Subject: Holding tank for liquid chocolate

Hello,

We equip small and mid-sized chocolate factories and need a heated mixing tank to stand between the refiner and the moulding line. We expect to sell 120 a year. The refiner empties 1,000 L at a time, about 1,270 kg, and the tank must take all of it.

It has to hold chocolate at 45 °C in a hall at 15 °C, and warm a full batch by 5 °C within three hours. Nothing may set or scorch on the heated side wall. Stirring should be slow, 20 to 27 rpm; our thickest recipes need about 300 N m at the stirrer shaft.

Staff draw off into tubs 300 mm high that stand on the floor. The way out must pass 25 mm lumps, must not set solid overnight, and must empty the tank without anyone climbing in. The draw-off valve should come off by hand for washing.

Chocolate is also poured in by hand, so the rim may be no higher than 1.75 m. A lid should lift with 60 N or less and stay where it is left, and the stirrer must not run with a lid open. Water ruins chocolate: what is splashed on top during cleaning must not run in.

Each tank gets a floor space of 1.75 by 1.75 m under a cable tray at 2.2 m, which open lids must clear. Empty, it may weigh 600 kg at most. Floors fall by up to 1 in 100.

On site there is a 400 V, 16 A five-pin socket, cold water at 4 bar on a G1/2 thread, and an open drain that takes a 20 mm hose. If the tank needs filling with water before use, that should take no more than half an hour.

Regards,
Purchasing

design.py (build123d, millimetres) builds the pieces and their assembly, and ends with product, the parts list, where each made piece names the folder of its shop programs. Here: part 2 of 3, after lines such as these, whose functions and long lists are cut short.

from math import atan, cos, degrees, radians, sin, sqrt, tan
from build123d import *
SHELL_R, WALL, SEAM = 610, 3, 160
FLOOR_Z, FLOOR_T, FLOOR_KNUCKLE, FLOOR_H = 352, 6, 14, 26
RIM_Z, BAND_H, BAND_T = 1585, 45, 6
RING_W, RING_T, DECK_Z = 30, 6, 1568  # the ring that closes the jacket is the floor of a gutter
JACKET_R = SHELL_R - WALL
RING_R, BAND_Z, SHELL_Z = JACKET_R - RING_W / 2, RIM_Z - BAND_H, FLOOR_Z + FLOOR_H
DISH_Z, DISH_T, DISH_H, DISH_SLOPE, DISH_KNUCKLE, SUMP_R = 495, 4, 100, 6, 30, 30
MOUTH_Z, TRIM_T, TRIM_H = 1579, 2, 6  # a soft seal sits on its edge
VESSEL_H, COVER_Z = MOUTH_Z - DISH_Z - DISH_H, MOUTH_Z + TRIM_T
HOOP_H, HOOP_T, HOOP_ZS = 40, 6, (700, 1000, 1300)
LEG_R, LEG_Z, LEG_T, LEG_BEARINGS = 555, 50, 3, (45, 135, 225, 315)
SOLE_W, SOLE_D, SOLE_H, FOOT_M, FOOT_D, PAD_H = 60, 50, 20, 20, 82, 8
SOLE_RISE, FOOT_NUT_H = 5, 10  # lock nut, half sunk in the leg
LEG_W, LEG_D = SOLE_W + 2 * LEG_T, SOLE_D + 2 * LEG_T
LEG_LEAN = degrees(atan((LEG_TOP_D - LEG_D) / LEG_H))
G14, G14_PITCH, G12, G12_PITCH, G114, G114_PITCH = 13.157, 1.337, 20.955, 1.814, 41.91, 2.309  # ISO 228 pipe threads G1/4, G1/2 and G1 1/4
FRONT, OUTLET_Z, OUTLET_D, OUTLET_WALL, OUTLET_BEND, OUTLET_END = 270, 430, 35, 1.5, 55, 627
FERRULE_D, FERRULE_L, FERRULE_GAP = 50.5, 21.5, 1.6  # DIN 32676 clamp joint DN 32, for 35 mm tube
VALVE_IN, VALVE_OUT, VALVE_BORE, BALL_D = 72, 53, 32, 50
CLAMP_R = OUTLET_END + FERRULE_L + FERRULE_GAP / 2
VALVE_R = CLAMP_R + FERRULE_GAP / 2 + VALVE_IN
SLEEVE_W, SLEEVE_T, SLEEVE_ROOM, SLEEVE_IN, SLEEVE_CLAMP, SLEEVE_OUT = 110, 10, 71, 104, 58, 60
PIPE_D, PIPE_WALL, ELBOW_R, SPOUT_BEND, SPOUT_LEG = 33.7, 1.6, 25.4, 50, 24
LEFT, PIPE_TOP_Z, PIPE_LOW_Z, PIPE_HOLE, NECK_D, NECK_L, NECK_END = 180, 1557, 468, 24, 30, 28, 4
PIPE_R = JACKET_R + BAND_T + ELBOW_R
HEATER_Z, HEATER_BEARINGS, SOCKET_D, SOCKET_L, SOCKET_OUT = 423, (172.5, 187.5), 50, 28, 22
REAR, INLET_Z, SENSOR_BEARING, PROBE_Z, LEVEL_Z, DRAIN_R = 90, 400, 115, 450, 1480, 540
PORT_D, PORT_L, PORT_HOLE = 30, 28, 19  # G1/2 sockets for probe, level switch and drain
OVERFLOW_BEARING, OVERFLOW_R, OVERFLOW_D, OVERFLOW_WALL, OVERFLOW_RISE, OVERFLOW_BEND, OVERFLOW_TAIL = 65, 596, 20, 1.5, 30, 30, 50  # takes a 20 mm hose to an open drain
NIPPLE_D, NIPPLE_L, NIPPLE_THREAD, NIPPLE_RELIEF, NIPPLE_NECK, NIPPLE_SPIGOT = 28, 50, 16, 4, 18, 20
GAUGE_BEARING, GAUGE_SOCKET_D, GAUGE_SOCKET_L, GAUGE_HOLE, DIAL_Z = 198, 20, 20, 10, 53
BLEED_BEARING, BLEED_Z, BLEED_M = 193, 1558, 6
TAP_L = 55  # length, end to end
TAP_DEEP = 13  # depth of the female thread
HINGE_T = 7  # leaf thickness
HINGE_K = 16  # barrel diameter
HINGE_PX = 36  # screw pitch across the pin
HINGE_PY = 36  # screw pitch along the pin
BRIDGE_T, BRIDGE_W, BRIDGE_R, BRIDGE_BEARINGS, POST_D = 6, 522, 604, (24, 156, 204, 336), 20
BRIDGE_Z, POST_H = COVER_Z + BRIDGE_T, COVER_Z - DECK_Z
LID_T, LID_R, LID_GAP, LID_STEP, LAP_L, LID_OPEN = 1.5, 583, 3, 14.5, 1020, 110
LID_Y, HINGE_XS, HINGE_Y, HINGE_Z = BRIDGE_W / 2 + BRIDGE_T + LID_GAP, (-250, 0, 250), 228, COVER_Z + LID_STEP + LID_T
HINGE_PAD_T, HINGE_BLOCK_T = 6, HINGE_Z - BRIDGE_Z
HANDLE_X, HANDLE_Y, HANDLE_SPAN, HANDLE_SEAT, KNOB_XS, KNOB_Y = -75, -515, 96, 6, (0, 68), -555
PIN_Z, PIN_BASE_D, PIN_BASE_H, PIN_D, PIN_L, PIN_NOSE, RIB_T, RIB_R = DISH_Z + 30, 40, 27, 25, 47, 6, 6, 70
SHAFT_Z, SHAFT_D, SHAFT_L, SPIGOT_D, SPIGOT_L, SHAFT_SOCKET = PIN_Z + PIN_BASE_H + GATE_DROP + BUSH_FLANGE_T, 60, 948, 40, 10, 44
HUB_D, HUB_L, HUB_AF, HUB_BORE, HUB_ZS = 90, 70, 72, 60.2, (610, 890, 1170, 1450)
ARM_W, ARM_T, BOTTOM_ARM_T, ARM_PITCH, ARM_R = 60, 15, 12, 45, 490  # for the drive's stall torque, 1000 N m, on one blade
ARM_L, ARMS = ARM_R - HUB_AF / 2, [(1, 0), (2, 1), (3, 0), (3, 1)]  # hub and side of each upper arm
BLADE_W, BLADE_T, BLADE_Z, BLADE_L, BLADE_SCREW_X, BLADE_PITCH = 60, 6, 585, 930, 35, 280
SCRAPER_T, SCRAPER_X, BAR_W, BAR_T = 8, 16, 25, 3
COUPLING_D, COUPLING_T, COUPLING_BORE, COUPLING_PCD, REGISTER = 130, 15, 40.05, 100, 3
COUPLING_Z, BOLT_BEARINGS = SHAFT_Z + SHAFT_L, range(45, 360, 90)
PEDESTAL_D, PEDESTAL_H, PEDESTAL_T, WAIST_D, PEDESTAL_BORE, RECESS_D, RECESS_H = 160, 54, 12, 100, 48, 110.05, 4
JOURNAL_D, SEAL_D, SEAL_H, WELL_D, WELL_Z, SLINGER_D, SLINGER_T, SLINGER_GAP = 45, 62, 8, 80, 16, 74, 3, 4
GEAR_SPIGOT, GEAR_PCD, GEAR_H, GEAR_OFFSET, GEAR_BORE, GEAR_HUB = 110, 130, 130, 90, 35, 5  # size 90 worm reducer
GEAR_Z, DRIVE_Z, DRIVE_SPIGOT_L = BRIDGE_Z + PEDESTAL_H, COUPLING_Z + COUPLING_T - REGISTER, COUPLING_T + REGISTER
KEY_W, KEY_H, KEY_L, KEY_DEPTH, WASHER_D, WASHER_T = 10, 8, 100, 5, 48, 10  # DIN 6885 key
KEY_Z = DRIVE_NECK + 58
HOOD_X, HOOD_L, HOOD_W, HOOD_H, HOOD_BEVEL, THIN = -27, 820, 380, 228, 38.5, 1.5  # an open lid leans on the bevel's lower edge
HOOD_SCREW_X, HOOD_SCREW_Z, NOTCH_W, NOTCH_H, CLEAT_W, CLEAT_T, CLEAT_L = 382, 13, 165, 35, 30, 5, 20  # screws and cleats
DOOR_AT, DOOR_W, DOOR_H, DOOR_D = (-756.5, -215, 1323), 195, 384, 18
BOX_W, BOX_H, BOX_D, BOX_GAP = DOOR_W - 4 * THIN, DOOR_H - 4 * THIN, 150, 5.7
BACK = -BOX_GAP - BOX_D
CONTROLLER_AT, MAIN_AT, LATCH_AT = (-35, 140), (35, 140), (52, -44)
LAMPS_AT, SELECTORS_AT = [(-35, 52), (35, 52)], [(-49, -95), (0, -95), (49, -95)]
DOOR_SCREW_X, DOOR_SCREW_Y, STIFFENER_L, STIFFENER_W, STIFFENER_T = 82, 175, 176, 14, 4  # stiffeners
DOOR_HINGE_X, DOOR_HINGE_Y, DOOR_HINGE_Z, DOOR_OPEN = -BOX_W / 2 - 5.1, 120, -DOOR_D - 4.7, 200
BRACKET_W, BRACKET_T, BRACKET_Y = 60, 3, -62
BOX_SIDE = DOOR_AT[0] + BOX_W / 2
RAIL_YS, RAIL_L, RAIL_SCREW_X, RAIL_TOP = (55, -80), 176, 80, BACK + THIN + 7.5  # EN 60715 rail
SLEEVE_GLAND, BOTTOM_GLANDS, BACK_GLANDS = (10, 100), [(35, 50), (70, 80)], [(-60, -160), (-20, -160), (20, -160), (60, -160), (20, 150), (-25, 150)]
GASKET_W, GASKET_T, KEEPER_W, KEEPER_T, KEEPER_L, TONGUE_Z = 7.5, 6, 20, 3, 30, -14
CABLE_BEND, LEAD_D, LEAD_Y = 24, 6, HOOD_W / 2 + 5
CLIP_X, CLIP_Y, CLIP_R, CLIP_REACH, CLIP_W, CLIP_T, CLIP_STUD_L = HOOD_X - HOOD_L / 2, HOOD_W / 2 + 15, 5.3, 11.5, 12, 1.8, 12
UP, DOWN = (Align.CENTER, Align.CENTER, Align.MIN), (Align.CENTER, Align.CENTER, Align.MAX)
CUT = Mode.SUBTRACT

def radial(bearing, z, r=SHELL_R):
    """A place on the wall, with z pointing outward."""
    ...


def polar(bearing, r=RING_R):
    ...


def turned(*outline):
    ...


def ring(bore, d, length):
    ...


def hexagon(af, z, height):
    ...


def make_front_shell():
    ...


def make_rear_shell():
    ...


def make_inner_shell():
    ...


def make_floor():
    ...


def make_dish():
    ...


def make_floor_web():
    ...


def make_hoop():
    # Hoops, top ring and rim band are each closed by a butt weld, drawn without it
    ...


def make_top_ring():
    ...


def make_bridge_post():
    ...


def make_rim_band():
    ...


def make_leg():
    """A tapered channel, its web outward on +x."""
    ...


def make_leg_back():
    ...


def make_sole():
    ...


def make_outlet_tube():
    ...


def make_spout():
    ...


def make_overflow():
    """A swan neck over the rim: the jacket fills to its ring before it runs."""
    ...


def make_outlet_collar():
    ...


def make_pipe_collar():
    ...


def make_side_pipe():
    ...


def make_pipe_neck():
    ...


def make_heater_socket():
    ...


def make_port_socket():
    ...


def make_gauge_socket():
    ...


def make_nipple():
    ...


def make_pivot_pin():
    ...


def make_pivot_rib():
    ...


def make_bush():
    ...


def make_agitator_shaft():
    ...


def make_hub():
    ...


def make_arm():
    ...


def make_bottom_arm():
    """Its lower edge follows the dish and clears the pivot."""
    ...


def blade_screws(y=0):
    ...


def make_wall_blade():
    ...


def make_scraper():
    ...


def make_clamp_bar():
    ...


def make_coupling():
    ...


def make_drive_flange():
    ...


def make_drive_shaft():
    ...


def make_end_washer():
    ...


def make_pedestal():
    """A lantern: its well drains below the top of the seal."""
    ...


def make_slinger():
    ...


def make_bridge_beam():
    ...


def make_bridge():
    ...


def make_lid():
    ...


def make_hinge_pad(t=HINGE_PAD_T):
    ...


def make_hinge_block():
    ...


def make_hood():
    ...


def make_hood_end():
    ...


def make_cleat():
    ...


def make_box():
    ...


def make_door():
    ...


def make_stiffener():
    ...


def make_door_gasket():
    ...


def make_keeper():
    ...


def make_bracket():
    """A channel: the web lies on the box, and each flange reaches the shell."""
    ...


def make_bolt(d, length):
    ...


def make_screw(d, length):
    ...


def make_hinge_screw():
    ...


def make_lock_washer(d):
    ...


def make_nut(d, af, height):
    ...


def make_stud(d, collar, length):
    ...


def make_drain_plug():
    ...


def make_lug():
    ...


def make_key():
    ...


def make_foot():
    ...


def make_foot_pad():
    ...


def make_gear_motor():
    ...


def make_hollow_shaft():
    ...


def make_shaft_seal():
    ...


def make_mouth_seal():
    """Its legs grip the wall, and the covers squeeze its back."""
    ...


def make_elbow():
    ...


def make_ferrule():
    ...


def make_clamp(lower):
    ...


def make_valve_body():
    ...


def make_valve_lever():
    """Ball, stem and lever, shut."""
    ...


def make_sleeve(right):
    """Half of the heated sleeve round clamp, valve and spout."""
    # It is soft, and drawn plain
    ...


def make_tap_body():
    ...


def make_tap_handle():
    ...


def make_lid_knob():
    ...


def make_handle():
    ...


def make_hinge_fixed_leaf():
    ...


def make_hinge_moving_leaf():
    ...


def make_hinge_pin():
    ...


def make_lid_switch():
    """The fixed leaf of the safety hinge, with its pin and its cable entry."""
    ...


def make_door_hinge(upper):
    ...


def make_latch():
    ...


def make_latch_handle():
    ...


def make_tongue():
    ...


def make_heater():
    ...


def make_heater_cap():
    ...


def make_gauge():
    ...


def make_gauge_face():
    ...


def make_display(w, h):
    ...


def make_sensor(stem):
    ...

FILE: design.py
def make_controller():
    with BuildPart() as case:
        Box(48, 48, 11, align=UP)
        chamfer(case.edges().group_by(Axis.Z)[-1], 1.5)
        with Locations((0, 6, 11)):
            Box(41, 30, 1.2, mode=CUT)
        with Locations((0, -17, 11)):
            with GridLocations(10, 0, 4, 1):
                Box(8, 5, 1.2)  # keys
        Box(44.4, 44.4, 84, align=DOWN)
    return case.part


def make_controller_clamp():
    with BuildPart() as clamp:
        Box(47.8, 47.8, 10, align=DOWN)
        Box(44.6, 44.6, 10, align=DOWN, mode=CUT)
    return clamp.part


def make_switch_head(side, corner, barrel, depth):
    with BuildPart() as head:
        with BuildSketch():
            RectangleRounded(side, side, corner)
        extrude(amount=5)
        Cylinder(barrel / 2, depth, align=DOWN)
        Cylinder(3.1, 10, align=UP, mode=CUT)
    return head.part


def make_switch_knob(d):
    with BuildPart() as knob:
        Cylinder(3, 6, align=UP)
        with Locations((0, 0, 5.2)):
            Cylinder(d / 2, 3, align=UP)
            Box(d / 3, d + 2, 13, align=UP)
        fillet(knob.edges().group_by(Axis.Z)[-1], 1)
    return knob.part


def make_switch_block():
    with BuildPart() as block:
        Box(36, 36, 44, align=DOWN)
        Cylinder(11, 12, align=DOWN, mode=CUT)
    return block.part


def make_lamp():
    return turned((0, -36), (11, -36), (11, 0), (12.5, 0), (12.5, 3), (11, 5), (0, 5))


def make_lens():
    return turned((0, 5), (10, 5), (10, 8), (7, 10), (0, 11))


def make_cable_tie():
    """On its adhesive base, drawn tight round the loom."""
    with BuildPart() as tie:
        Box(25, 25, 4, align=UP)
        with Locations(Pos(0, 0, 11) * Rot(90, 0, 0)):
            Cylinder(8.3, 4.8)
            Cylinder(7, 4.8, mode=CUT)
    return tie.part


def make_p_clip():
    """The lead runs along x."""
    # Band and rubber lining are drawn in one
    with BuildPart() as clip:
        with BuildSketch():
            Circle(CLIP_W / 2)
            Rectangle(CLIP_W, CLIP_REACH, align=(Align.CENTER, Align.MIN))
            Circle(2.65, mode=CUT)  # for M5
        extrude(amount=CLIP_T)
        with Locations(Pos(0, CLIP_REACH, CLIP_R) * Rot(0, 90, 0)):
            Cylinder(CLIP_R, CLIP_W)
            Hole(LEAD_D / 2)
    return clip.part


def make_gland():
    with BuildPart() as gland:
        add(hexagon(25, 0, 6.5))
        add(turned((0, -8), (10, -8), (10, 7.5), (12.5, 7.5), (12.5, 20), (9, 27), (0, 27)))
        Hole(5.5)
    return gland.part


def make_rail():
    with BuildPart() as rail:
        with BuildSketch(Plane.YZ):
            with Locations((0, 7)):
                Rectangle(35, 1)
            Rectangle(27, 7.5, align=(Align.CENTER, Align.MIN))
            with Locations((0, 6)):
                Rectangle(25, 10, mode=CUT)
        extrude(amount=RAIL_L / 2, both=True)
        with GridLocations(2 * RAIL_SCREW_X, 0, 2, 1):
            Hole(2.75)
    return rail.part


def make_rail_unit(width, height, poles, depth=68):
    """Switchgear that clips on the rail, whose face is z = 0; a screw terminal for each pole at top and bottom."""
    with BuildPart() as unit:
        with Locations((0, 0, -5)):
            Box(width, height, 50, align=UP)
            Box(width, height - 36, depth, align=UP)
        Box(width, 35, 5, align=DOWN, mode=CUT)
        with Locations((0, 0, 45)):
            with GridLocations(width / poles, height - 18, poles, 2):
                Cylinder(width / poles / 3, 8, mode=CUT)
    return unit.part


def make_mains_plug():
    return turned((0, 0), (12, 0), (22, 30), (32, 60), (32, 95), (28, 95), (28, 130), (25, 130), (25, 100), (0, 100))


if __name__ == "__main__":
    flip, upright = Rot(180, 0, 0), Rot(90, 0, 0)
    sides = [Rot(0, 0, 0), Rot(0, 0, 180)]
    legs = [Rot(0, 0, b) * Pos(LEG_R, 0, LEG_Z) for b in LEG_BEARINGS]
    heaters = [radial(b, HEATER_Z, SHELL_R + SOCKET_OUT) for b in HEATER_BEARINGS]
    valve = Pos(0, -VALVE_R, OUTLET_Z)
    tap = radial(REAR, INLET_Z, SHELL_R + NIPPLE_L + 1.6 + TAP_L / 2 - TAP_DEEP)
    gauge = Pos(*polar(GAUGE_BEARING), DECK_Z + GAUGE_SOCKET_L + 1.6)
    dial = gauge * Pos(0, -12, DIAL_Z) * upright
    ports = [radial(SENSOR_BEARING, PROBE_Z), radial(SENSOR_BEARING, LEVEL_Z), Pos(*polar(REAR, DRAIN_R), FLOOR_Z) * flip]
    probe, level, drain = [p * Pos(0, 0, PORT_L + 1.6) for p in ports]
    overflow = Rot(0, 0, OVERFLOW_BEARING) * Pos(OVERFLOW_R, 0, DECK_Z)
    bleed = radial(BLEED_BEARING, BLEED_Z, JACKET_R + BAND_T)
    shaft_end = Pos(0, 0, GEAR_Z + GEAR_H + GEAR_HUB)
    blades = [s * Pos(ARM_R, -BLADE_W / 2, BLADE_Z) for s in sides]
    pitched = Pos(HUB_AF / 2, 0, 0) * Rot(ARM_PITCH, 0, 0)
    coupling_bolts = [Pos(*polar(b, COUPLING_PCD / 2), COUPLING_Z + 2 * COUPLING_T) for b in BOLT_BEARINGS]
    hood = Pos(HOOD_X, 0, BRIDGE_Z)
    cleats = [hood * s * Pos(x, THIN - HOOD_W / 2, 0) for s in sides for x in (-HOOD_SCREW_X, HOOD_SCREW_X)]
    quarter = Rot(0, 0, -90)
    hinges = [s * Pos(x, -HINGE_Y, HINGE_Z) for s in sides for x in HINGE_XS]
    lid_switches = [p * quarter for p in hinges[1::3]]
    torque_hinges = [p * quarter for k, p in enumerate(hinges) if k % 3 != 1]
    clips = [s * Pos(x, -CLIP_Y - CLIP_REACH, BRIDGE_Z) for s, x in zip(sides, (CLIP_X, -CLIP_X))]
    drive_bolts = [Pos(*polar(b, GEAR_PCD / 2), GEAR_Z - PEDESTAL_T) * flip for b in BOLT_BEARINGS]
    handles = [s * Pos(HANDLE_X, HANDLE_Y, COVER_Z + LID_T) for s in sides]
    handle_studs = [p * Pos(x * HANDLE_SPAN / 2, 0) for p in handles for x in (-1, 1)]
    knobs = [s * Pos(x, KNOB_Y, COVER_Z + LID_T) for s in sides for x in KNOB_XS]
    panel = Pos(DOOR_AT) * upright
    inside = panel * Pos(0, 0, -THIN)
    door_hinges = [panel * Pos(DOOR_HINGE_X, y, DOOR_HINGE_Z) * Rot(-90, 0, 0) for y in (-DOOR_HINGE_Y, DOOR_HINGE_Y)]
    glands = [panel * Pos(x, -BOX_H / 2, BACK + z) * upright for x, z in BOTTOM_GLANDS] + [panel * Pos(x, y, BACK) * flip for x, y in BACK_GLANDS] + [panel * Pos(SLEEVE_GLAND[0], -BOX_H / 2, BACK + SLEEVE_GLAND[1]) * upright]
    rail_screws = [panel * Pos(x, y, BACK) for y in RAIL_YS for x in (-RAIL_SCREW_X, RAIL_SCREW_X)]
    studs = [panel * Pos(-75, -130, BACK + THIN), inside * Pos(-70, -140, 0) * flip]
    ties = [panel * Pos(THIN - BOX_W / 2, -20, -70) * Rot(0, 90, 0), inside * Pos(-60, -20, 0) * flip]
    # x, rail, width, height, poles and depth of the switchgear
    gear = {"Motor breaker": (-51, 0, 45, 80, 3), "Heater breaker": (-10, 0, 36, 80, 2), "Control breaker": (18, 0, 18, 80, 1), "Earth block": (39, 0, 21, 56, 3), "Safety relay": (62, 0, 22.5, 96, 5, 114),
            "Motor contactor": (-45, 1, 45, 76, 5), "Heater contactor": (3, 1, 45, 76, 4), "Neutral block": (48, 1, 40, 56, 4)}
    on_rail = {name: panel * Pos(x, RAIL_YS[rail], RAIL_TOP) * make_rail_unit(*size) for name, (x, rail, *size) in gear.items()}
    mains_plug = Pos(230, 760, 32) * Rot(0, 90, 0)

    assembly = Compound(children=[
        Pos(0, 0, SHELL_Z) * Rot(0, 0, SEAM) * make_front_shell(),  # Front shell-1
        Pos(0, 0, SHELL_Z) * Rot(0, 0, SEAM + 180) * make_rear_shell(),  # Rear shell-1
        Pos(0, 0, FLOOR_Z) * make_floor(),  # Floor-1

        Pos(0, 0, BAND_Z) * make_rim_band(),  # Rim band-1
        Pos(0, 0, DECK_Z - RING_T) * make_top_ring(),  # Top ring-1
        *[Pos(*polar(b), DECK_Z) * make_bridge_post() for b in BRIDGE_BEARINGS],  # Bridge post
        Pos(0, 0, MOUTH_Z) * make_mouth_seal(),  # Mouth seal-1
        *[s * Pos(0, 0, DISH_Z + DISH_H) * make_inner_shell() for s in sides],  # Inner shell
        Pos(0, 0, DISH_Z) * make_dish(),  # Dish-1
        *[Rot(0, 0, b) * Pos(0, 0, FLOOR_Z + FLOOR_T) * upright * make_floor_web() for b in LEG_BEARINGS],  # Floor web
        *[Pos(0, 0, z) * make_hoop() for z in HOOP_ZS],  # Hoop
        *[p * make_leg() for p in legs],  # Leg
        *[p * Pos(-LEG_D / 2, 0, 0) * Rot(0, 90 - LEG_LEAN, 0) * make_leg_back() for p in legs],  # Leg back
        *[p * Pos(0, 0, SOLE_RISE) * make_sole() for p in legs],  # Sole
        *[p * Pos(0, 0, SOLE_RISE - FOOT_NUT_H) * make_nut(FOOT_M, 30, FOOT_NUT_H) for p in legs],  # Foot nut
        *[p * Pos(0, 0, -LEG_Z) * make_foot() for p in legs],  # Foot
        *[p * Pos(0, 0, -LEG_Z) * make_foot_pad() for p in legs],  # Foot pad
        Rot(0, 0, FRONT) * Pos(0, 0, OUTLET_Z) * make_outlet_tube(),  # Outlet tube-1
        radial(FRONT, OUTLET_Z) * make_outlet_collar(),  # Outlet collar-1
        radial(FRONT, OUTLET_Z, OUTLET_END + FERRULE_L) * flip * make_ferrule(),  # Ferrule-1

        radial(FRONT, OUTLET_Z, CLAMP_R - 1) * ring(VALVE_BORE + 0.2, FERRULE_D, 2),  # Clamp gasket-1
        radial(FRONT, OUTLET_Z, CLAMP_R) * make_clamp(False),  # Clamp top-1
        radial(FRONT, OUTLET_Z, CLAMP_R) * make_clamp(True),  # Clamp bottom-1
        valve * make_valve_body(),  # Valve body-1
        valve * make_valve_lever(),  # Valve lever-1
        valve * Pos(0, -VALVE_OUT - SPOUT_LEG - SPOUT_BEND, 0) * Rot(0, 0, 90) * flip * make_spout(),  # Spout-1
        valve * make_sleeve(False),  # Sleeve left-1
        valve * make_sleeve(True),  # Sleeve right-1
        Pos(-PIPE_R, 0, PIPE_TOP_Z - ELBOW_R) * make_elbow(),  # Elbow-1
        Pos(-PIPE_R, 0, PIPE_LOW_Z + ELBOW_R) * flip * make_elbow(),  # Elbow-2
        Pos(-PIPE_R, 0, PIPE_LOW_Z + ELBOW_R) * make_pipe_neck(),  # Pipe neck-1
        Pos(-PIPE_R, 0, PIPE_LOW_Z + ELBOW_R + NECK_L) * make_side_pipe(),  # Side pipe-1
        radial(LEFT, PIPE_LOW_Z) * make_pipe_collar(),  # Pipe collar-1
        radial(REAR, INLET_Z) * make_nipple(),  # Nipple-1
        overflow * make_overflow(),  # Overflow-1
        radial(REAR, INLET_Z, SHELL_R + NIPPLE_L - 0.2) * ring(12, 18.5, 2),  # Water valve gasket-1
        tap * Rot(0, -90, 0) * make_tap_body(),  # Water valve body-1
        tap * Rot(0, -90, 0) * quarter * make_tap_handle(),  # Water valve lever-1
        *[p * Pos(0, 0, -SOCKET_L) * make_heater_socket() for p in heaters],  # Heater socket
        *[p * Pos(0, 0, -0.2) * ring(42, SOCKET_D, 2) for p in heaters],  # Heater gasket
        *[p * Pos(0, 0, 1.6) * make_heater() for p in heaters],  # Heater
        *[p * Pos(0, 0, 1.6) * make_heater_cap() for p in heaters],  # Heater cap
        Pos(*polar(GAUGE_BEARING), DECK_Z) * make_gauge_socket(),  # Gauge socket-1
        gauge * Pos(0, 0, -1.8) * ring(13.2, 18, 2),  # Gauge gasket-1
        gauge * make_gauge(),  # Gauge-1
        dial * make_gauge_face(),  # Gauge face-1
        dial * Pos(0, 5, 1) * make_display(38, 20),  # Gauge display-1
        *[p * make_port_socket() for p in ports],  # Port socket
        *[p * Pos(0, 0, PORT_L - 0.2) * ring(21, 26, 2) for p in ports],  # Port gasket
        probe * make_sensor(200),  # Probe-1
        level * make_sensor(45),  # Level switch-1
        drain * make_drain_plug(),  # Drain plug-1
        bleed * ring(6.4, 18, 1.6),  # Sealing washer-1
        bleed * Pos(0, 0, 1.6) * make_screw(BLEED_M, 8),  # Bleed screw-1
        Pos(0, 0, PIN_Z) * make_pivot_pin(),  # Pivot pin-1
        *[Rot(0, 0, b) * Pos(0, 0, DISH_Z) * upright * make_pivot_rib() for b in range(0, 360, 120)],  # Pivot rib
        Pos(0, 0, SHAFT_Z) * make_bush(),  # Bush-1
        Pos(0, 0, SHAFT_Z) * make_agitator_shaft(),  # Agitator shaft-1
        *[Pos(0, 0, z - HUB_L / 2) * make_hub() for z in HUB_ZS],  # Hub
        *[s * Pos(0, 0, HUB_ZS[0]) * pitched * make_bottom_arm() for s in sides],  # Bottom arm
        *[sides[side] * Pos(0, 0, HUB_ZS[hub]) * pitched * make_arm() for hub, side in ARMS],  # Arm
        *[p * make_wall_blade() for p in blades],  # Wall blade
        *[p * make_scraper() for p in blades],  # Scraper
        *[p * Pos(BLADE_SCREW_X, -SCRAPER_T, BLADE_L / 2) * upright * make_clamp_bar() for p in blades],  # Clamp bar
        *[p * q * make_bolt(8, 30) for p in blades for q in blade_screws(-SCRAPER_T - BAR_T)],  # Scraper bolt
        *[p * q * flip * make_nut(8, 13, 9.2) for p in blades for q in blade_screws(BLADE_T)],  # Scraper nut
        Pos(0, 0, COUPLING_Z) * make_coupling(),  # Coupling-1
        Pos(0, 0, COUPLING_Z + COUPLING_T) * make_drive_flange(),  # Drive flange-1
        *[p * make_lock_washer(12) for p in coupling_bolts],  # Coupling lock washer
        *[p * Pos(0, 0, 2) * make_bolt(12, 30) for p in coupling_bolts],  # Coupling bolt
        Pos(0, 0, DRIVE_Z) * make_drive_shaft(),  # Drive shaft-1
        radial(0, DRIVE_Z + KEY_Z, GEAR_BORE / 2 - KEY_DEPTH) * make_key(),  # Key-1
        Pos(0, 0, GEAR_Z) * make_gear_motor(),  # Gear motor-1
        Pos(0, 0, GEAR_Z - GEAR_HUB) * make_hollow_shaft(),  # Gear motor shaft-1
        shaft_end * make_end_washer(),  # End washer-1
        shaft_end * Pos(0, 0, WASHER_T) * make_lock_washer(12),  # End lock washer-1
        shaft_end * Pos(0, 0, WASHER_T + 2) * make_bolt(12, 35),  # End bolt-1
        Pos(0, 0, BRIDGE_Z) * make_pedestal(),  # Pedestal-1
        Pos(0, 0, BRIDGE_Z + WELL_Z - SEAL_H) * make_shaft_seal(),  # Shaft seal-1
        Pos(0, 0, BRIDGE_Z + WELL_Z + SLINGER_GAP) * make_slinger(),  # Slinger-1
        Pos(0, 0, BRIDGE_Z) * make_bridge(),  # Bridge-1
        *[s * Pos(0, -BRIDGE_W / 2, COVER_Z) * upright * make_bridge_beam() for s in sides],  # Bridge beam
        *[p * make_lock_washer(10) for p in drive_bolts],  # Drive lock washer
        *[p * Pos(0, 0, 2) * make_bolt(10, 30) for p in drive_bolts],  # Drive bolt
        *[Pos(*polar(b), BRIDGE_Z) * make_lock_washer(8) for b in BRIDGE_BEARINGS],  # Bridge lock washer
        *[Pos(*polar(b), BRIDGE_Z + 2) * make_bolt(8, 16) for b in BRIDGE_BEARINGS],  # Bridge bolt
        hood * make_hood(),  # Hood-1
        *[hood * s * Pos(HOOD_L / 2 - THIN, 0, 0) * Plane.YZ.location * make_hood_end() for s in sides],  # Hood end
        *[p * Pos(-CLEAT_L / 2, 0, 0) * Plane.YZ.location * make_cleat() for p in cleats],  # Cleat
        *[p * Pos(0, -THIN, HOOD_SCREW_Z) * upright * make_screw(5, 8) for p in cleats],  # Hood screw
        *[s * Pos(0, 0, COVER_Z) * make_lid() for s in sides],  # Lid
        *[p * make_hinge_fixed_leaf() for p in torque_hinges],  # Hinge fixed leaf
        *[p * make_hinge_moving_leaf() for p in torque_hinges],  # Hinge lid leaf
        *[p * make_hinge_pin() for p in torque_hinges],  # Hinge pin
        *[p * make_lid_switch() for p in lid_switches],  # Lid switch
        *[p * make_hinge_moving_leaf() for p in lid_switches],  # Lid switch leaf
        *[p * Pos(0, -HINGE_PX / 2, -LID_T - HINGE_PAD_T) * make_hinge_pad() for p in hinges],  # Hinge pad
        *[p * Pos(0, HINGE_PX / 2, -HINGE_BLOCK_T) * make_hinge_block() for p in hinges],  # Hinge block
        *[p * Pos(x * HINGE_PY / 2, y * HINGE_PX / 2, HINGE_T + 0.32) * make_hinge_screw() for y in (-1, 1) for p in hinges for x in (-1, 1)],  # Hinge screw
        *[p * make_stud(5, 11, CLIP_STUD_L) for p in clips],  # Clip stud
        *[p * Pos(0, 0, 1) * make_p_clip() for p in clips],  # Cable clip
        *[p * Pos(0, 0, 1 + CLIP_T) * make_nut(5, 8, 6.2) for p in clips],  # Clip nut
        *[p * make_handle() for p in handles],  # Handle
        *[p * Pos(-37, 0, 26.5) * Rot(0, 90, 0) * ring(8, 14, 74) for p in handles],  # Handle grip
        *[p * make_stud(6, 7.5, 16) for p in handle_studs],  # Handle stud
        *[p * Pos(0, 0, HANDLE_SEAT) * make_nut(6, 10, 7) for p in handle_studs],  # Handle nut
        *[p * make_stud(6, 7.5, 16) for p in knobs],  # Knob stud
        *[p * make_lid_knob() for p in knobs],  # Lid knob
        Pos(BOX_SIDE, BRACKET_Y, DOOR_AT[2]) * make_bracket(),  # Bracket-1
        panel * Pos(0, 0, BACK) * make_box(),  # Control box-1
        panel * Pos(BOX_W / 2 - THIN, LATCH_AT[1] - KEEPER_L / 2, TONGUE_Z + KEEPER_T) * Rot(-90, 0, 0) * Rot(0, 0, 90) * make_keeper(),  # Keeper-1
        panel * make_door(),  # Door-1
        inside * flip * make_door_gasket(),  # Door gasket-1
        *[inside * Pos(0, y, 0) * flip * make_stiffener() for y in (-DOOR_SCREW_Y, DOOR_SCREW_Y)],  # Stiffener
        *[panel * Pos(x, y, 0) * make_screw(4, 6) for y in (-DOOR_SCREW_Y, DOOR_SCREW_Y) for x in (-DOOR_SCREW_X, DOOR_SCREW_X)],  # Door screw
        *[p * make_door_hinge(False) for p in door_hinges],  # Door hinge pin
        *[p * make_door_hinge(True) for p in door_hinges],  # Door hinge barrel
        panel * Pos(LATCH_AT) * make_latch(),  # Latch-1
        panel * Pos(LATCH_AT) * make_latch_handle(),  # Latch handle-1
        panel * Pos(*LATCH_AT, TONGUE_Z) * make_tongue(),  # Latch tongue-1
        panel * Pos(CONTROLLER_AT) * make_controller(),  # Controller-1
        panel * Pos(CONTROLLER_AT) * Pos(0, 6, 10.4) * make_display(34, 14),  # Controller display-1
        inside * Pos(CONTROLLER_AT) * make_controller_clamp(),  # Controller clamp-1
        panel * Pos(MAIN_AT) * make_switch_head(34, 2, 22, 12),  # Main switch-1
        panel * Pos(MAIN_AT) * make_switch_knob(22),  # Main switch knob-1
        inside * Pos(MAIN_AT) * make_switch_block(),  # Main switch block-1
        *[panel * Pos(p) * make_lamp() for p in LAMPS_AT],  # Lamp
        panel * Pos(LAMPS_AT[0]) * make_lens(),  # Green lens-1
        panel * Pos(LAMPS_AT[1]) * make_lens(),  # Red lens-1
        *[panel * Pos(p) * make_switch_head(22, 6, 19, 36) for p in SELECTORS_AT],  # Selector
        *[panel * Pos(p) * make_switch_knob(11) for p in SELECTORS_AT],  # Selector knob
        inside * Pos(LATCH_AT) * flip * make_nut(16, 19, 4),  # Latch nut-1
        *[inside * Pos(p) * flip * make_nut(22, 25, 4) for p in LAMPS_AT],  # Lamp nut
        *[inside * Pos(p) * flip * make_nut(19, 22, 4) for p in SELECTORS_AT],  # Selector nut
        *[p * make_gland() for p in glands],  # Gland
        *[p * flip * Pos(0, 0, THIN) * make_nut(20, 26, 6) for p in glands],  # Gland nut
        *[panel * Pos(0, y, BACK + THIN) * make_rail() for y in RAIL_YS],  # Rail
        *[p * flip * make_screw(5, 8) for p in rail_screws],  # Rail screw
        *[p * Pos(0, 0, THIN + 1) * make_nut(5, 8, 4.7) for p in rail_screws],  # Rail nut
        *[p * make_stud(5, 11, 10) for p in studs],  # Earth stud
        *[p * Pos(0, 0, 1) * make_lug() for p in studs],  # Earth lug
        *[p * Pos(0, 0, 2) * make_lock_washer(5) for p in studs],  # Earth lock washer
        *[p * Pos(0, 0, 3.2) * make_nut(5, 8, 4.7) for p in studs],  # Earth nut
        *[p * make_cable_tie() for p in ties],  # Cable tie
        on_rail["Motor breaker"],  # Motor breaker-1
        on_rail["Heater breaker"],  # Heater breaker-1
        on_rail["Control breaker"],  # Control breaker-1
        on_rail["Earth block"],  # Earth block-1
        on_rail["Safety relay"],  # Safety relay-1
        on_rail["Motor contactor"],  # Motor contactor-1
        on_rail["Heater contactor"],  # Heater contactor-1
        on_rail["Neutral block"],  # Neutral block-1

        mains_plug * make_mains_plug(),  # Mains plug-1
    ])

    def made(*names, material="stainless steel 304", finish="brushed stainless steel"):
        return {n: {"folder": n.lower().replace(" ", "_"), "material": material, "finish": finish} for n in names}

    def bought(name, finish="stainless steel", material="stainless steel 304", **more):
        return {"bought": name, "material": material, "finish": finish, **more}

    def thread(male, d, pitch, z0, z1, x=0, y=0):
        return {"male": male, "d": d, "pitch": pitch, "from": [x, y, z0], "to": [x, y, z1]}

    def copies(name, count):
        return [f"{name}-{k + 1}" for k in range(count)]

    def share(name, count, k):
        return copies(name, count * k)[-count:]

    def pairs(first, second, count, how="weld"):
        return [[a, b, how] for a, b in zip(copies(first, count), copies(second, count))]

    def welds(first, *others):
        return [[first, other, "weld"] for other in others]

    def at(place, *point):
        return list((place * Pos(*point)).position)

    def way(place, *direction):
        return list((place * Pos(*direction)).position - place.position)

    def put(names, place=Pos(), direction=(0, 0, 1), travel=60):
        return {"put": names if isinstance(names, list) else [names], "from": way(place, *direction), "travel": travel}

    def hinge(name, on, place, axis, **more):
        return {"name": name, "type": "hinge", "on": on, "moves": name, "at": at(place, 0, 0, 0), "axis": way(place, *axis), **more}

    def cable(d, finish, *points):
        return {"d": d, "finish": finish, "through": [list(p) for p in points]}

    # Wiring. Each terminal is a body, a point and the way its wire leaves.
    def terminal(body, place, point, direction):
        return body, at(place, *point), way(place, *direction)

    pins = {f"{name} {end}{k + 1}": terminal("frame", panel, (x + (k + 0.5 - poles / 2) * w / poles, RAIL_YS[rail] + s * h / 2, RAIL_TOP + 30), (0, s, 0))
            for name, (x, rail, w, h, poles, *_) in gear.items() for k in range(poles) for end, s in (("in", 1), ("out", -1))}
    for name, (x, y), depth, step, count in (("Main", MAIN_AT, 44 + THIN, 5, 6), ("Controller", CONTROLLER_AT, 84, 5.5, 7), ("Green", LAMPS_AT[0], 36, 8, 2), ("Red", LAMPS_AT[1], 36, 8, 2),
                                             *[(n, p, 36, 4, 4) for n, p in zip(("Power", "Stir", "Heat"), SELECTORS_AT)]):
        pins |= {f"{name} {k + 1}": terminal("door", panel, (x + (k + 0.5 - count / 2) * step, y, -depth), (0, 0, -1)) for k in range(count)}
    pins |= {name: terminal("frame", p, (0, 0, -8), (0, 0, -1)) for name, p in zip(("Heater 1", "Heater 2", "Supply", "Probe", "Level", "Motor", "Front lid", "Rear lid", "Sleeve"), glands)}
    pins |= {name: terminal(body, p, (14, 0, 2), (0, 0, 1)) for name, body, p in zip(("Earth", "Door earth"), ("frame", "door"), studs)}
    phases = (1, 2, 3)
    power, control = 3.4, 2.5  # over the insulation of 2.5 and 0.75 mm2

    wiring = {
        ("brown", power): [*[("Supply", f"Main {k}") for k in phases], *[(f"Main {k + 3}", f"Motor breaker in{k}") for k in phases],
                           ("Motor breaker in1", "Heater breaker in1"), ("Motor breaker in2", "Heater breaker in2"), ("Motor breaker in3", "Control breaker in1"),
                           *[(f"Motor breaker out{k}", f"Motor contactor in{k}") for k in phases], *[(f"Motor contactor out{k}", "Motor") for k in phases],
                           *[(f"Heater breaker out{k}", f"Heater contactor in{k}") for k in (1, 2)], *[(f"Heater contactor out{k}", f"Heater {k}") for k in (1, 2)]],
        # Pole 4 is a contactor's coil. The controller's contact 6-3 calls for heat, and 6-7 feeds the safety relay only while the jacket is over 35 C
        ("red", control): [("Control breaker out1", "Sleeve"), ("Control breaker out1", "Power 1"), ("Power 2", "Red 1"), ("Power 2", "Controller 1"), ("Controller 1", "Controller 6"),
                           ("Controller 3", "Heat 1"), ("Heat 2", "Level"), ("Level", "Heater contactor in4"), ("Heater contactor in4", "Green 1"),
                           ("Controller 7", "Safety relay in1"), ("Safety relay in1", "Stir 1"), ("Stir 2", "Safety relay in2"), ("Safety relay out2", "Motor contactor in4")],
        # The relay's own 24 V: two channels through both lids, and its reset through the contactor's mirror contact.
        # After an open lid, a power cut or a cold jacket it stays off until Stir is turned left (reset) and then right (run)
        ("orange", control): [*[ends for k in (3, 4) for ends in ((f"Safety relay in{k}", "Front lid"), ("Front lid", "Rear lid"), ("Rear lid", f"Safety relay out{k}"))],
                              ("Safety relay in5", "Stir 3"), ("Stir 4", "Motor contactor in5"), ("Motor contactor out5", "Safety relay out5")],
        ("blue", power): [("Supply", "Neutral block out1"), ("Neutral block out2", "Heater 1"), ("Neutral block out3", "Heater 2")],
        ("blue", control): [("Neutral block out4", "Heater contactor out4"), ("Heater contactor out4", "Motor contactor out4"), ("Neutral block in2", "Safety relay out1"),
                            ("Neutral block in3", "Sleeve"), ("Neutral block in1", "Red 2"), ("Red 2", "Green 2"), ("Green 2", "Controller 2")],
        ("white", control): [("Probe", "Controller 4"), ("Probe", "Controller 5")],
        ("green yellow", power): [("Supply", "Earth block out1"), ("Earth block out2", "Motor"), ("Earth block out3", "Heater 1"), ("Earth block in1", "Heater 2"),
                                  ("Earth block in2", "Earth", terminal("frame", panel, (-45, -100, -65), (-0.3, -1, 0))), ("Earth block in3", "Door earth")]}

    def backward(route):
        return [(body, point, -Vector(heading)) for body, point, heading in route[::-1]]

    def bow(start, target):
        """A wire makes a quarter turn to a place beside it, and a half turn, through the free middle of the box, to one behind it."""
        body, point, heading = start[0], Vector(start[1]), Vector(start[2]).normalized()
        ahead = heading.dot(Vector(target[1]) - point)
        half = ahead < -2 * CABLE_BEND
        side = Vector(at(panel, 0, 0, -40) if half else target[1]) - point
        side -= heading * heading.dot(side)
        r, side = CABLE_BEND if half else min(CABLE_BEND, side.length / 2), side.normalized()
        return [(body, point + (heading + side) * r, side), (body, point + side * 2 * r, -heading)][:1 + half] if ahead < CABLE_BEND / 2 else []

    def wire(colour, d, a, b, *via):
        if pins[a][0] != pins[b][0]:
            loop = [("frame", at(ties[0], 0, 0, 11), (0, 0, 1)), terminal("frame", panel, (-68, 75, -45), (0.5, 0, 1)), ("door", at(ties[1], 0, 0, 11), (0, 0, -1))]  # slack by the hinges
            via = backward(loop) if pins[a][0] == "door" else loop
        first, last = [pins[a]], [pins[b]]
        first += bow(pins[a], [*via, pins[b]][0])
        if via:
            first += [*backward(bow(backward(via)[-1], first[-1])), *via, *bow(via[-1], pins[b])]
        return cable(d, colour + " plastic", *first, *backward(last + bow(pins[b], first[-1])))

    # A lead is one sheathed cable; its cores begin at its gland
    def lead(d, gland, *route):
        return cable(d, "black rubber", terminal("frame", glands[gland], (0, 0, -8), (0, 0, 1)), terminal("frame", glands[gland], (0, 0, 27), (0, 0, 1)), *[("frame", *p) for p in route])

    def wall(bearing, z, r, direction):
        return [*polar(bearing, r), z], way(Rot(0, 0, bearing), *direction)

    def over_rim(bearing):
        return wall(bearing, RIM_Z + 9 - CABLE_BEND, 602 + CABLE_BEND, out), wall(bearing, RIM_Z + 9, 602, (-1, 0, 0))

    def along_hood(side, end):
        in_clip = [[CLIP_X + x, side * CLIP_Y, BRIDGE_Z + 1 + CLIP_R] for x in (-CLIP_W, CLIP_W)]
        return [(point, right) for point in in_clip + [[x, side * LEAD_Y, BRIDGE_Z + LEAD_D / 2] for x in (-330, end)]]

    down, round_rear, out, right = (0, 0, -1), (0, -1, 0), (0, 0, 1), (1, 0, 0)
    turn_back = Pos(130, LEAD_Y, BRIDGE_Z + LEAD_D / 2) * Rot(-15, 0, 0)  # the rear switch's entry faces right: its lead comes back in an upright loop
    cables = [wire(*kind, *ends) for kind, runs in wiring.items() for ends in runs] + [
        lead(11, 0, ([-635, -75, 1048], [1, 0.4, 0]), wall(180, 1040, 616, round_rear), wall(176, 950, 622, down), wall(176, 580, 628, down), ([-735, 60, 460], down), (at(heaters[0], 0, 0, 68), way(heaters[0], 0, 0, -1))),
        lead(11, 1, ([-660, -80, 1075], [1, 0.6, 0]), wall(180, 1065, 616, round_rear), wall(177.5, 950, 628, down), wall(177.5, 560, 640, (0.4, 0, -1)), ([-745, -70, 460], down), (at(heaters[1], 0, 0, 68), way(heaters[1], 0, 0, -1))),
        lead(LEAD_D, 8, wall(202, 900, 625, down), wall(225, 620, 625, (0, 1, -1)), wall(252, 400, 640, (0, 1, 0)), (at(valve, -SLEEVE_W / 2, 20, -20), right)),
        lead(11, 2, wall(170, 1163, 670, (-1, -1, 0)), wall(150, 1100, 622, (0, -1, -0.5)), wall(110, 700, 622, (0, -1, -1)), wall(100, 300, 650, down), ([60, 760, 32], [1, 0, 0]), (at(mains_plug, 0, 0, 0), [1, 0, 0])),
        lead(7, 3, wall(171, 1150, 665, (-1, -1, -0.3)), wall(155, 1000, 620, (0, -0.7, -1)), wall(135, 680, 620, (0, -0.5, -1)), wall(121, 490, 690, (0.6, -0.7, -0.7)), (at(probe, 0, 0, 30), way(probe, 0, 0, -1))),
        lead(7, 4, wall(172, 1190, 665, (-1, -1, 1)), wall(158, 1290, 620, (0, -1, 0.4)), wall(135, 1390, 620, (0, -1, 0.4)), wall(121, 1460, 690, (0.6, -0.8, 0.4)), (at(level, 0, 0, 30), way(level, 0, 0, -1))),
        lead(LEAD_D, 6, wall(174, 1485, 680, (-1, -1, 0.5)), *over_rim(170), ([-510, -120, BRIDGE_Z + LEAD_D / 2], [0.2, -1, 0]),
             *along_hood(-1, -150), (at(lid_switches[0], 0, -40, HINGE_K / 2), right)),
        lead(LEAD_D, 7, wall(173, 1485, 690, (-1, -1, 0.5)), *over_rim(163), *along_hood(1, turn_back.position.X),
             (at(turn_back, CABLE_BEND, 0, CABLE_BEND), way(turn_back, *out)), (at(turn_back, 0, 0, 2 * CABLE_BEND), [-1, 0, 0]), (at(lid_switches[1], 0, -40, HINGE_K / 2), [-1, 0, 0])),
        lead(11, 5, wall(173, 1200, 680, (-1, -1, 1)), wall(166, 1450, 622, out), wall(166, 1598, 606, (-1, 0, 0)), ([-440, 0, 1598], [1, 0, 0]), ([-287, -10, GEAR_Z + GEAR_H / 2], [1, 0, 0]))]

    black, steel = {"finish": "black plastic", "material": "PA6"}, {"finish": "zinc steel", "material": "mild steel"}
    foot, motor = "levelling foot M20, stainless base 82, rubber pad, 1500 kg", "worm gear motor size 90, 60:1, 400 V 1.5 kW, 23.7 rpm, 420 N m, hollow shaft 35, food-grade H1 oil"
    ball_valve, water_valve = "three-piece sanitary ball valve DN 32, PTFE seats, clamp and weld ends", "ball valve G1/2, female, lever, DN 15, 30 bar"
    heater, thermometer = "screw-plug immersion heater G1 1/4, 230 V 2500 W with thermal cut-out", "stem thermometer 80, digital, battery, G1/4 below"
    lid_hinge, door_hinge = "torque hinge 60 x 60, left, 4 N m, for M6", "weld-on bullet hinge 10 x 50, stainless"
    lid_switch = "safety hinge switch 60 x 60, 24 V, 2 NC, forced open at 3 degrees, IP67"
    handle, latch = "bar handle 96, stainless, with grip, fixed from the front", "quarter-turn swing handle latch, M16, tongue 32"
    controller, lamp = "PID temperature controller 48 x 48, Pt100, 230 V, control and alarm relays 3 A", "metal pilot lamp 22 mm, bezel 25, LED, 230 V AC"
    main, selector = "rotary cam switch 20 A 400 V, 0-1, 3-pole, 22 mm hole", "panel selector switch 19 mm, 230 V 3 A, maintained right, momentary left, 2 NO"
    gland, clamp = "black nylon cable gland M20 x 1.5 with locknut, IP68", "hinged clamp DIN 32676, 50.5, with wing nut"
    sleeve = "heated sleeve for ball valve DN 32 and spout, made to measure, two halves with straps, 230 V 60 W, thermostat 45 C, double-insulated, IP65"
    g12 = [thread(True, G12, G12_PITCH, 0, -12)]
    barrel, collar = lambda d: [thread(True, d, 1, 0, -12)], lambda d: [thread(False, d, 1, 0, 4)]
    pieces = {
        **made("Front shell", "Rear shell", "Floor", "Rim band", "Top ring", "Inner shell", "Dish", "Floor web", "Hoop", "Leg", "Leg back", "Sole", "Outlet tube", "Outlet collar", "Spout",
               "Pipe neck", "Side pipe", "Pipe collar", "Nipple", "Heater socket", "Pivot pin", "Pivot rib", "Agitator shaft", "Hub", "Bottom arm", "Arm", "Wall blade", "Clamp bar",
               "Coupling", "Drive shaft", "End washer", "Pedestal", "Bridge", "Bridge beam", "Hood", "Hood end", "Cleat", "Lid", "Hinge pad", "Bracket", "Control box", "Keeper", "Door", "Stiffener",
               "Bridge post", "Hinge block", "Drive flange", "Overflow", "Port socket", "Gauge socket"),
        **made("Scraper", material="TPU", finish="white plastic"), **made("Bush", material="acetal (POM)", finish="white plastic"),  # both in food grades
        **made("Slinger", material="rubber NBR", finish="black rubber"), **made("Door gasket", material="foam", finish="black foam"),
        **{name: bought(size) for name, size in {
            "Scraper bolt": "ISO4017 M8x30", "Scraper nut": "ISO7040 M8", "Coupling bolt": "ISO4017 M12x30", "End bolt": "ISO4017 M12x35",
            "Drive bolt": "ISO4017 M10x30", "Bridge bolt": "ISO4017 M8x16", "Hood screw": "ISO7380 M5x8", "Handle nut": "ISO7040 M6", "Door screw": "ISO7380 M4x6", "Rail screw": "ISO7380 M5x8",
            "Hinge screw": "ISO10642 M6x16", "Clip nut": "ISO7040 M5", "Foot nut": "ISO4035 M20", "Bleed screw": "ISO7380 M6x8",
            "End lock washer": "wedge lock washer pair M12, 13 x 19.5 x 2", "Drive lock washer": "wedge lock washer pair M10, 10.7 x 16.6 x 2", "Bridge lock washer": "wedge lock washer pair M8, 8.7 x 13.5 x 2",
            "Coupling lock washer": "wedge lock washer pair M12, 13 x 19.5 x 2", "Earth lock washer": "spring lock washer M5, DIN 127 B, 5.1 x 9.2 x 1.2",
            "Rail nut": "ISO4032 M5", "Earth nut": "ISO4032 M5", "Elbow": "butt-weld elbow 90, short radius, 33.7 x 1.6", "Ferrule": "clamp ferrule DIN 32676 DN 32, 35 / 50.5",
            "Clamp top": clamp, "Clamp bottom": clamp, "Valve body": ball_valve, "Valve lever": ball_valve,
            "Door hinge pin": door_hinge, "Door hinge barrel": door_hinge, "Latch tongue": latch}.items()},
        "Foot": bought(foot, "chrome", threads=[thread(True, FOOT_M, 2.5, 31, LEG_Z + 45)]), "Foot pad": bought(foot, "#e8641e rubber", "rubber"),
        "Hinge fixed leaf": bought(lid_hinge, "chrome", "zinc die-cast"), "Hinge lid leaf": bought(lid_hinge, "chrome", "zinc die-cast"), "Hinge pin": bought(lid_hinge, material="stainless steel 303"),
        "Sealing washer": bought("large nylon washer M6, 6.4 x 18 x 1.6", "light grey plastic", "PA6"),
        "Water valve gasket": bought("flat gasket 12 x 18.5 x 2, EPDM", "black rubber", "rubber EPDM"),
        "Clamp gasket": bought("clamp gasket DIN 32676 DN 32, silicone", "white rubber", "silicone"),
        "Sleeve left": bought(sleeve, "black rubber", "silicone", grams=250), "Sleeve right": bought(sleeve, "black rubber", "silicone", grams=250),
        "Water valve body": bought(water_valve, "nickel", "brass", threads=[{**thread(False, G12, G12_PITCH, 0, 0), "from": [s * TAP_L / 2, 0, 0], "to": [s * (TAP_L / 2 - TAP_DEEP), 0, 0]} for s in (-1, 1)]),
        "Water valve lever": bought(water_valve, "blue paint", "steel"),
        "Heater": bought(heater, grams=900, threads=[thread(True, G114, G114_PITCH, 0, -18), thread(True, G114, G114_PITCH, 11, 21)]),
        "Heater cap": bought(heater, **black, grams=50, threads=[thread(False, G114, G114_PITCH, 11, 25)]),
        "Heater gasket": bought("flat gasket 42 x 50 x 2, EPDM", "black rubber", "rubber EPDM"),
        "Gauge": bought(thermometer, "chrome", grams=300, threads=[thread(True, G14, G14_PITCH, 0, -12)]), "Gauge face": bought(thermometer, "white plastic", "ABS"), "Gauge display": bought(thermometer, "dark grey plastic", "acrylic"),
        "Probe": bought("Pt100 temperature probe G1/2, stem 8 x 200", threads=g12), "Level switch": bought("level switch G1/2, two-wire, 230 V 0.5 A, insulated, closed when wet", threads=g12),
        "Drain plug": bought("screw plug DIN908 G1/2, stainless, hexagon socket 10", threads=g12),
        "Port gasket": bought("flat gasket 21 x 26 x 2, EPDM", "black rubber", "rubber EPDM"), "Gauge gasket": bought("flat gasket 13.2 x 18 x 2, EPDM", "black rubber", "rubber EPDM"),
        "Mouth seal": bought("soft silicone edge seal for 3 mm sheet, food grade, joined to a ring", "white rubber", "silicone"),
        "Key": bought("parallel key DIN6885 A 10 x 8 x 100, steel C45", "steel", "steel C45"),
        "Gear motor": bought(motor, "grey paint", "aluminium", grams=26000, threads=[thread(False, 10, 1.5, 0, 20, *polar(b, GEAR_PCD / 2)) for b in BOLT_BEARINGS]),
        "Gear motor shaft": bought(motor, "steel", "steel C45"),
        "Shaft seal": bought("rotary shaft seal 45 x 62 x 8, type A, FKM", "black rubber", "rubber FKM"),
        "Handle": bought(handle), "Handle grip": bought(handle, "#f04a14 plastic", "PP"), "Lid knob": bought("fluted knob 34 x 32, M6 insert", **black, threads=[thread(False, 6, 1, 1.5, 18)]),
        **{name: bought("weld stud M6 x 16, ISO 13918 PT, A2", threads=[thread(True, 6, 1, 2, 16)]) for name in ("Handle stud", "Knob stud")},
        "Latch": bought(latch, "chrome", "zinc", threads=barrel(16)), "Latch nut": bought(latch, **steel, threads=collar(16)), "Latch handle": bought(latch, "chrome", "zinc"),
        "Controller": bought(controller, **black, grams=110), "Controller clamp": bought(controller, **black), "Controller display": bought(controller, "grey, lit", "acrylic"),
        "Main switch": bought(main, **black, threads=barrel(22)), "Main switch knob": bought(main, "#5a1c18 plastic", "PA6"),
        "Main switch block": bought(main, **black, threads=[thread(False, 22, 1, 0, -12)]),
        "Lamp": bought(lamp, "chrome", "brass", grams=25, threads=barrel(22)), "Lamp nut": bought(lamp, **steel, threads=collar(22)),
        "Green lens": bought(lamp, "green, lit", "PC"), "Red lens": bought(lamp, "red, lit", "PC"),
        "Selector": bought(selector, **black, threads=barrel(19)), "Selector knob": bought(selector, "chrome", "PA6"), "Selector nut": bought(selector, **steel, threads=collar(19)),
        "Gland": bought(gland, **black, threads=[thread(True, 20, 1.5, 0, -8)]), "Gland nut": bought(gland, **black, threads=[thread(False, 20, 1.5, 0, 6)]),
        "Rail": bought("top-hat rail EN 60715, 35 x 7.5 x 176", **steel),
        "Earth stud": bought("earthing weld stud M5 x 10, collar 11, A2", threads=[thread(True, 5, 0.8, 1, 10)]), "Earth lug": bought("crimp ring terminal M5", "tin", "copper"),
        **{name: bought(rating + ", rail clip", "light grey plastic", "PA6 V0", grams=grams) for name, rating, grams in (
            ("Motor breaker", "motor protection circuit breaker 400 V 2.5-4 A, 3-pole", 300), ("Heater breaker", "circuit breaker 400 V C16 A, 2-pole", 200),
            ("Control breaker", "circuit breaker 230 V C2 A, 1-pole", 100), ("Motor contactor", "3-pole contactor AC-3, coil 230 V 3 W, contacts 9 A, 1 NC mirror contact", 320),
            ("Heater contactor", "3-pole contactor AC-1, coil 230 V 3 W, contacts 20 A", 330), ("Neutral block", "neutral terminal block 32 A, 8 ways", 80),
            ("Earth block", "earth terminal block 32 A, 6 ways", 60), ("Safety relay", "two-channel safety relay, supply 230 V 3 W, monitored manual reset, contacts 6 A", 200))},
        "Lid switch": bought(lid_switch, "chrome", "zinc die-cast"), "Lid switch leaf": bought(lid_switch, "chrome", "zinc die-cast"),
        "Cable tie": bought("cable tie 4.8 x 200, nylon, on a self-adhesive base 25 x 25", "white plastic", "PA6"),
        "Cable clip": bought("P-clip 6 mm, band 12 wide, rubber-lined stainless steel, M5", grams=4.4),
        "Clip stud": bought("weld stud M5 x 12, collar 11, A2", threads=[thread(True, 5, 0.8, 1, CLIP_STUD_L)]),
        "Mains plug": bought("industrial mains plug IEC 60309, 400 V 16 A, 3P+N+E", "red plastic", "PA6", grams=200),
    }
    for name, planned in {"Heater socket": [thread(False, G114, G114_PITCH, 0, SOCKET_L)], "Nipple": [thread(True, G12, G12_PITCH, NIPPLE_L - NIPPLE_THREAD, NIPPLE_L)],
                          "Port socket": [thread(False, G12, G12_PITCH, 0, PORT_L)], "Gauge socket": [thread(False, G14, G14_PITCH, 0, GAUGE_SOCKET_L)]}.items():
        pieces[name]["threads"] = planned

    switches = ("power selector", "stir selector", "heat selector")
    arms = [("Bottom arm-1", 1, 1), ("Bottom arm-2", 1, 2), *[(f"Arm-{k}", hub + 1, side + 1) for k, (hub, side) in enumerate(ARMS, 1)]]  # each with its hub and blade
    lid_parts = {"Lid": 1, "Hinge pad": 3, "Hinge lid leaf": 2, "Lid switch leaf": 1, "Hinge screw": 6, "Handle": 1, "Handle grip": 1, "Handle stud": 2, "Handle nut": 2, "Knob stud": 2, "Lid knob": 2}
    below = behind = (0, 0, -1)
    product = {
        "name": "Heated chocolate holding tank, 1000 L",
        "yearly": 120,
        "pieces": pieces,
        "bodies": {
            "frame": ["Front shell-1"],
            "agitator": ["Agitator shaft-1", "Bush-1", *copies("Hub", 4), *[a[0] for a in arms], *copies("Wall blade", 2), *copies("Scraper", 2), *copies("Clamp bar", 2), *copies("Scraper bolt", 8), *copies("Scraper nut", 8),
                         "Coupling-1", *copies("Coupling bolt", 4), *copies("Coupling lock washer", 4), "Drive flange-1", "Drive shaft-1", "Slinger-1", "Key-1", "Gear motor shaft-1", "End washer-1", "End lock washer-1", "End bolt-1"],
            "valve": ["Valve lever-1"], "water valve": ["Water valve lever-1"],
            **{body: [c for name, count in lid_parts.items() for c in share(name, count, k)] for k, body in ((1, "front lid"), (2, "rear lid"))},
            "door": ["Door-1", "Door gasket-1", *copies("Stiffener", 2), *copies("Door screw", 4), *copies("Door hinge barrel", 2), "Latch-1", "Controller-1", "Controller display-1", "Controller clamp-1",
                     "Main switch-1", "Main switch block-1", *copies("Lamp", 2), "Green lens-1", "Red lens-1", *copies("Selector", 3),
                     "Latch nut-1", *copies("Lamp nut", 2), *copies("Selector nut", 3), "Earth stud-2", "Earth lug-2", "Earth lock washer-2", "Earth nut-2", "Cable tie-2"],
            "latch": ["Latch handle-1", "Latch tongue-1"], "main switch": ["Main switch knob-1"],
            **{name: [knob] for name, knob in zip(switches, copies("Selector knob", 3))}},
        "joins": [  # welds are TIG, and those in the food are ground flush; studs are stud welded
            *welds("Inner shell-1", "Inner shell-2"), *[j for shell in copies("Inner shell", 2) for j in welds(shell, "Dish-1", "Top ring-1", *copies("Hoop", 3))],
            *welds("Dish-1", "Outlet tube-1", *copies("Pivot rib", 3)), *welds("Pivot pin-1", *copies("Pivot rib", 3)),
            *welds("Dish-1", *copies("Floor web", 4)), *welds("Floor-1", *copies("Floor web", 4)),
            *welds("Rim band-1", "Top ring-1", "Front shell-1", "Rear shell-1", "Elbow-1"), *welds("Rear shell-1", "Front shell-1", "Floor-1", "Nipple-1", *copies("Port socket", 2)),
            *welds("Top ring-1", "Overflow-1", "Gauge socket-1", *copies("Bridge post", 4)), *welds("Floor-1", "Port socket-3"), *[["Mouth seal-1", shell, "clamp"] for shell in copies("Inner shell", 2)],
            *welds("Front shell-1", "Floor-1", "Outlet collar-1", "Pipe collar-1", "Bracket-1", *copies("Heater socket", 2)),
            *welds("Floor-1", *copies("Leg", 4)), *pairs("Leg", "Leg back", 4), *pairs("Leg", "Sole", 4),
            *welds("Outlet tube-1", "Outlet collar-1", "Ferrule-1"), *welds("Valve body-1", "Spout-1"),  # the valve's end flange is taken off for this weld; the valve is drawn in one
            *[[half, end, "clamp"] for half in ("Clamp top-1", "Clamp bottom-1") for end in ("Ferrule-1", "Valve body-1")],
            ["Sleeve left-1", "Valve body-1", "clamp"], ["Sleeve right-1", "Valve body-1", "clamp"],
            *welds("Side pipe-1", "Elbow-1", "Pipe neck-1"), *welds("Elbow-2", "Pipe neck-1", "Pipe collar-1"),
            *welds("Agitator shaft-1", "Coupling-1", *copies("Hub", 4)), *welds("Drive shaft-1", "Drive flange-1"), *[j for arm, hub, blade in arms for j in welds(arm, f"Hub-{hub}", f"Wall blade-{blade}")],
            ["Bush-1", "Agitator shaft-1", "press"], ["Slinger-1", "Drive shaft-1", "press"], ["Shaft seal-1", "Pedestal-1", "press"],  # the seal is sold oversize, and drawn as fitted
            *welds("Bridge-1", "Pedestal-1", *copies("Bridge beam", 2), *copies("Cleat", 4), *copies("Hinge block", 6), *copies("Clip stud", 2)), *welds("Hood-1", *copies("Hood end", 2)),
            *[j for k in (1, 2) for j in welds(f"Lid-{k}", *share("Hinge pad", 3, k), *share("Handle stud", 2, k), *share("Knob stud", 2, k))],
            *welds("Control box-1", "Bracket-1", "Keeper-1", "Earth stud-1", *copies("Door hinge pin", 2)), *welds("Door-1", "Earth stud-2", *copies("Door hinge barrel", 2)),
            ["Door gasket-1", "Door-1", "glue"], ["Cable tie-1", "Control box-1", "glue"], ["Cable tie-2", "Door-1", "glue"],
            # Each unit hooks on its rail and is held by its own sprung catch; it is drawn plain and pushed on straight
            *[[f"{name}-1", f"Rail-{rail + 1}", "clamp"] for name, (_, rail, *_) in gear.items()]],

        "joints": [
            hinge("agitator", "frame", Pos(), (0, 0, -1)),
            hinge("valve", "frame", valve, (0, 0, 1), range=[0, 90], holds_by=["Valve lever-1", "Valve body-1"]),
            hinge("water valve", "frame", tap, (-1, 0, 0), range=[0, 90], holds_by=["Water valve lever-1", "Water valve body-1"]),
            # Both torque hinges of a lid share its weight; one pair is named
            hinge("front lid", "frame", hinges[0] * Pos(0, 0, HINGE_K / 2), (-1, 0, 0), range=[0, LID_OPEN], holds_by=["Hinge lid leaf-1", "Hinge fixed leaf-1"]),
            hinge("rear lid", "frame", hinges[3] * Pos(0, 0, HINGE_K / 2), (-1, 0, 0), range=[0, LID_OPEN], holds_by=["Hinge lid leaf-3", "Hinge fixed leaf-3"]),
            hinge("door", "frame", door_hinges[0], (0, 0, -1), range=[0, DOOR_OPEN], after={"latch": 90}, lifts_off=True),
            hinge("latch", "door", panel * Pos(LATCH_AT), (0, 0, 1), range=[0, 90], holds_by=["Latch handle-1", "Latch-1"]),
            hinge("main switch", "door", panel * Pos(MAIN_AT), (0, 0, -1), range=[0, 90], holds_by=["Main switch knob-1", "Main switch-1"]),
            # A selector stays at 0 and 45, and springs back from -45
            *[hinge(name, "door", panel * Pos(p), (0, 0, -1), range=[-45, 45], holds_by=[f"Selector knob-{k + 1}", f"Selector-{k + 1}"]) for k, (name, p) in enumerate(zip(switches, SELECTORS_AT))]],
        "stops": [{"joint": name, "at": angle, "between": [lid, other]} for name, lid in (("front lid", "Lid-1"), ("rear lid", "Lid-2")) for angle, other in ((0, "Mouth seal-1"), (LID_OPEN, "Hood-1"))],
        "bends": [[scraper, shell] for scraper in copies("Scraper", 2) for shell in (*copies("Inner shell", 2), "Dish-1")],
        "cables": cables,
        "order": [
            {"put": ["Dish-1"]}, put("Outlet tube-1", direction=below), *[put(rib) for rib in copies("Pivot rib", 3)], put("Pivot pin-1"),
            put("Inner shell-1"), put("Inner shell-2"), *[put(hoop, travel=950) for hoop in copies("Hoop", 3)],
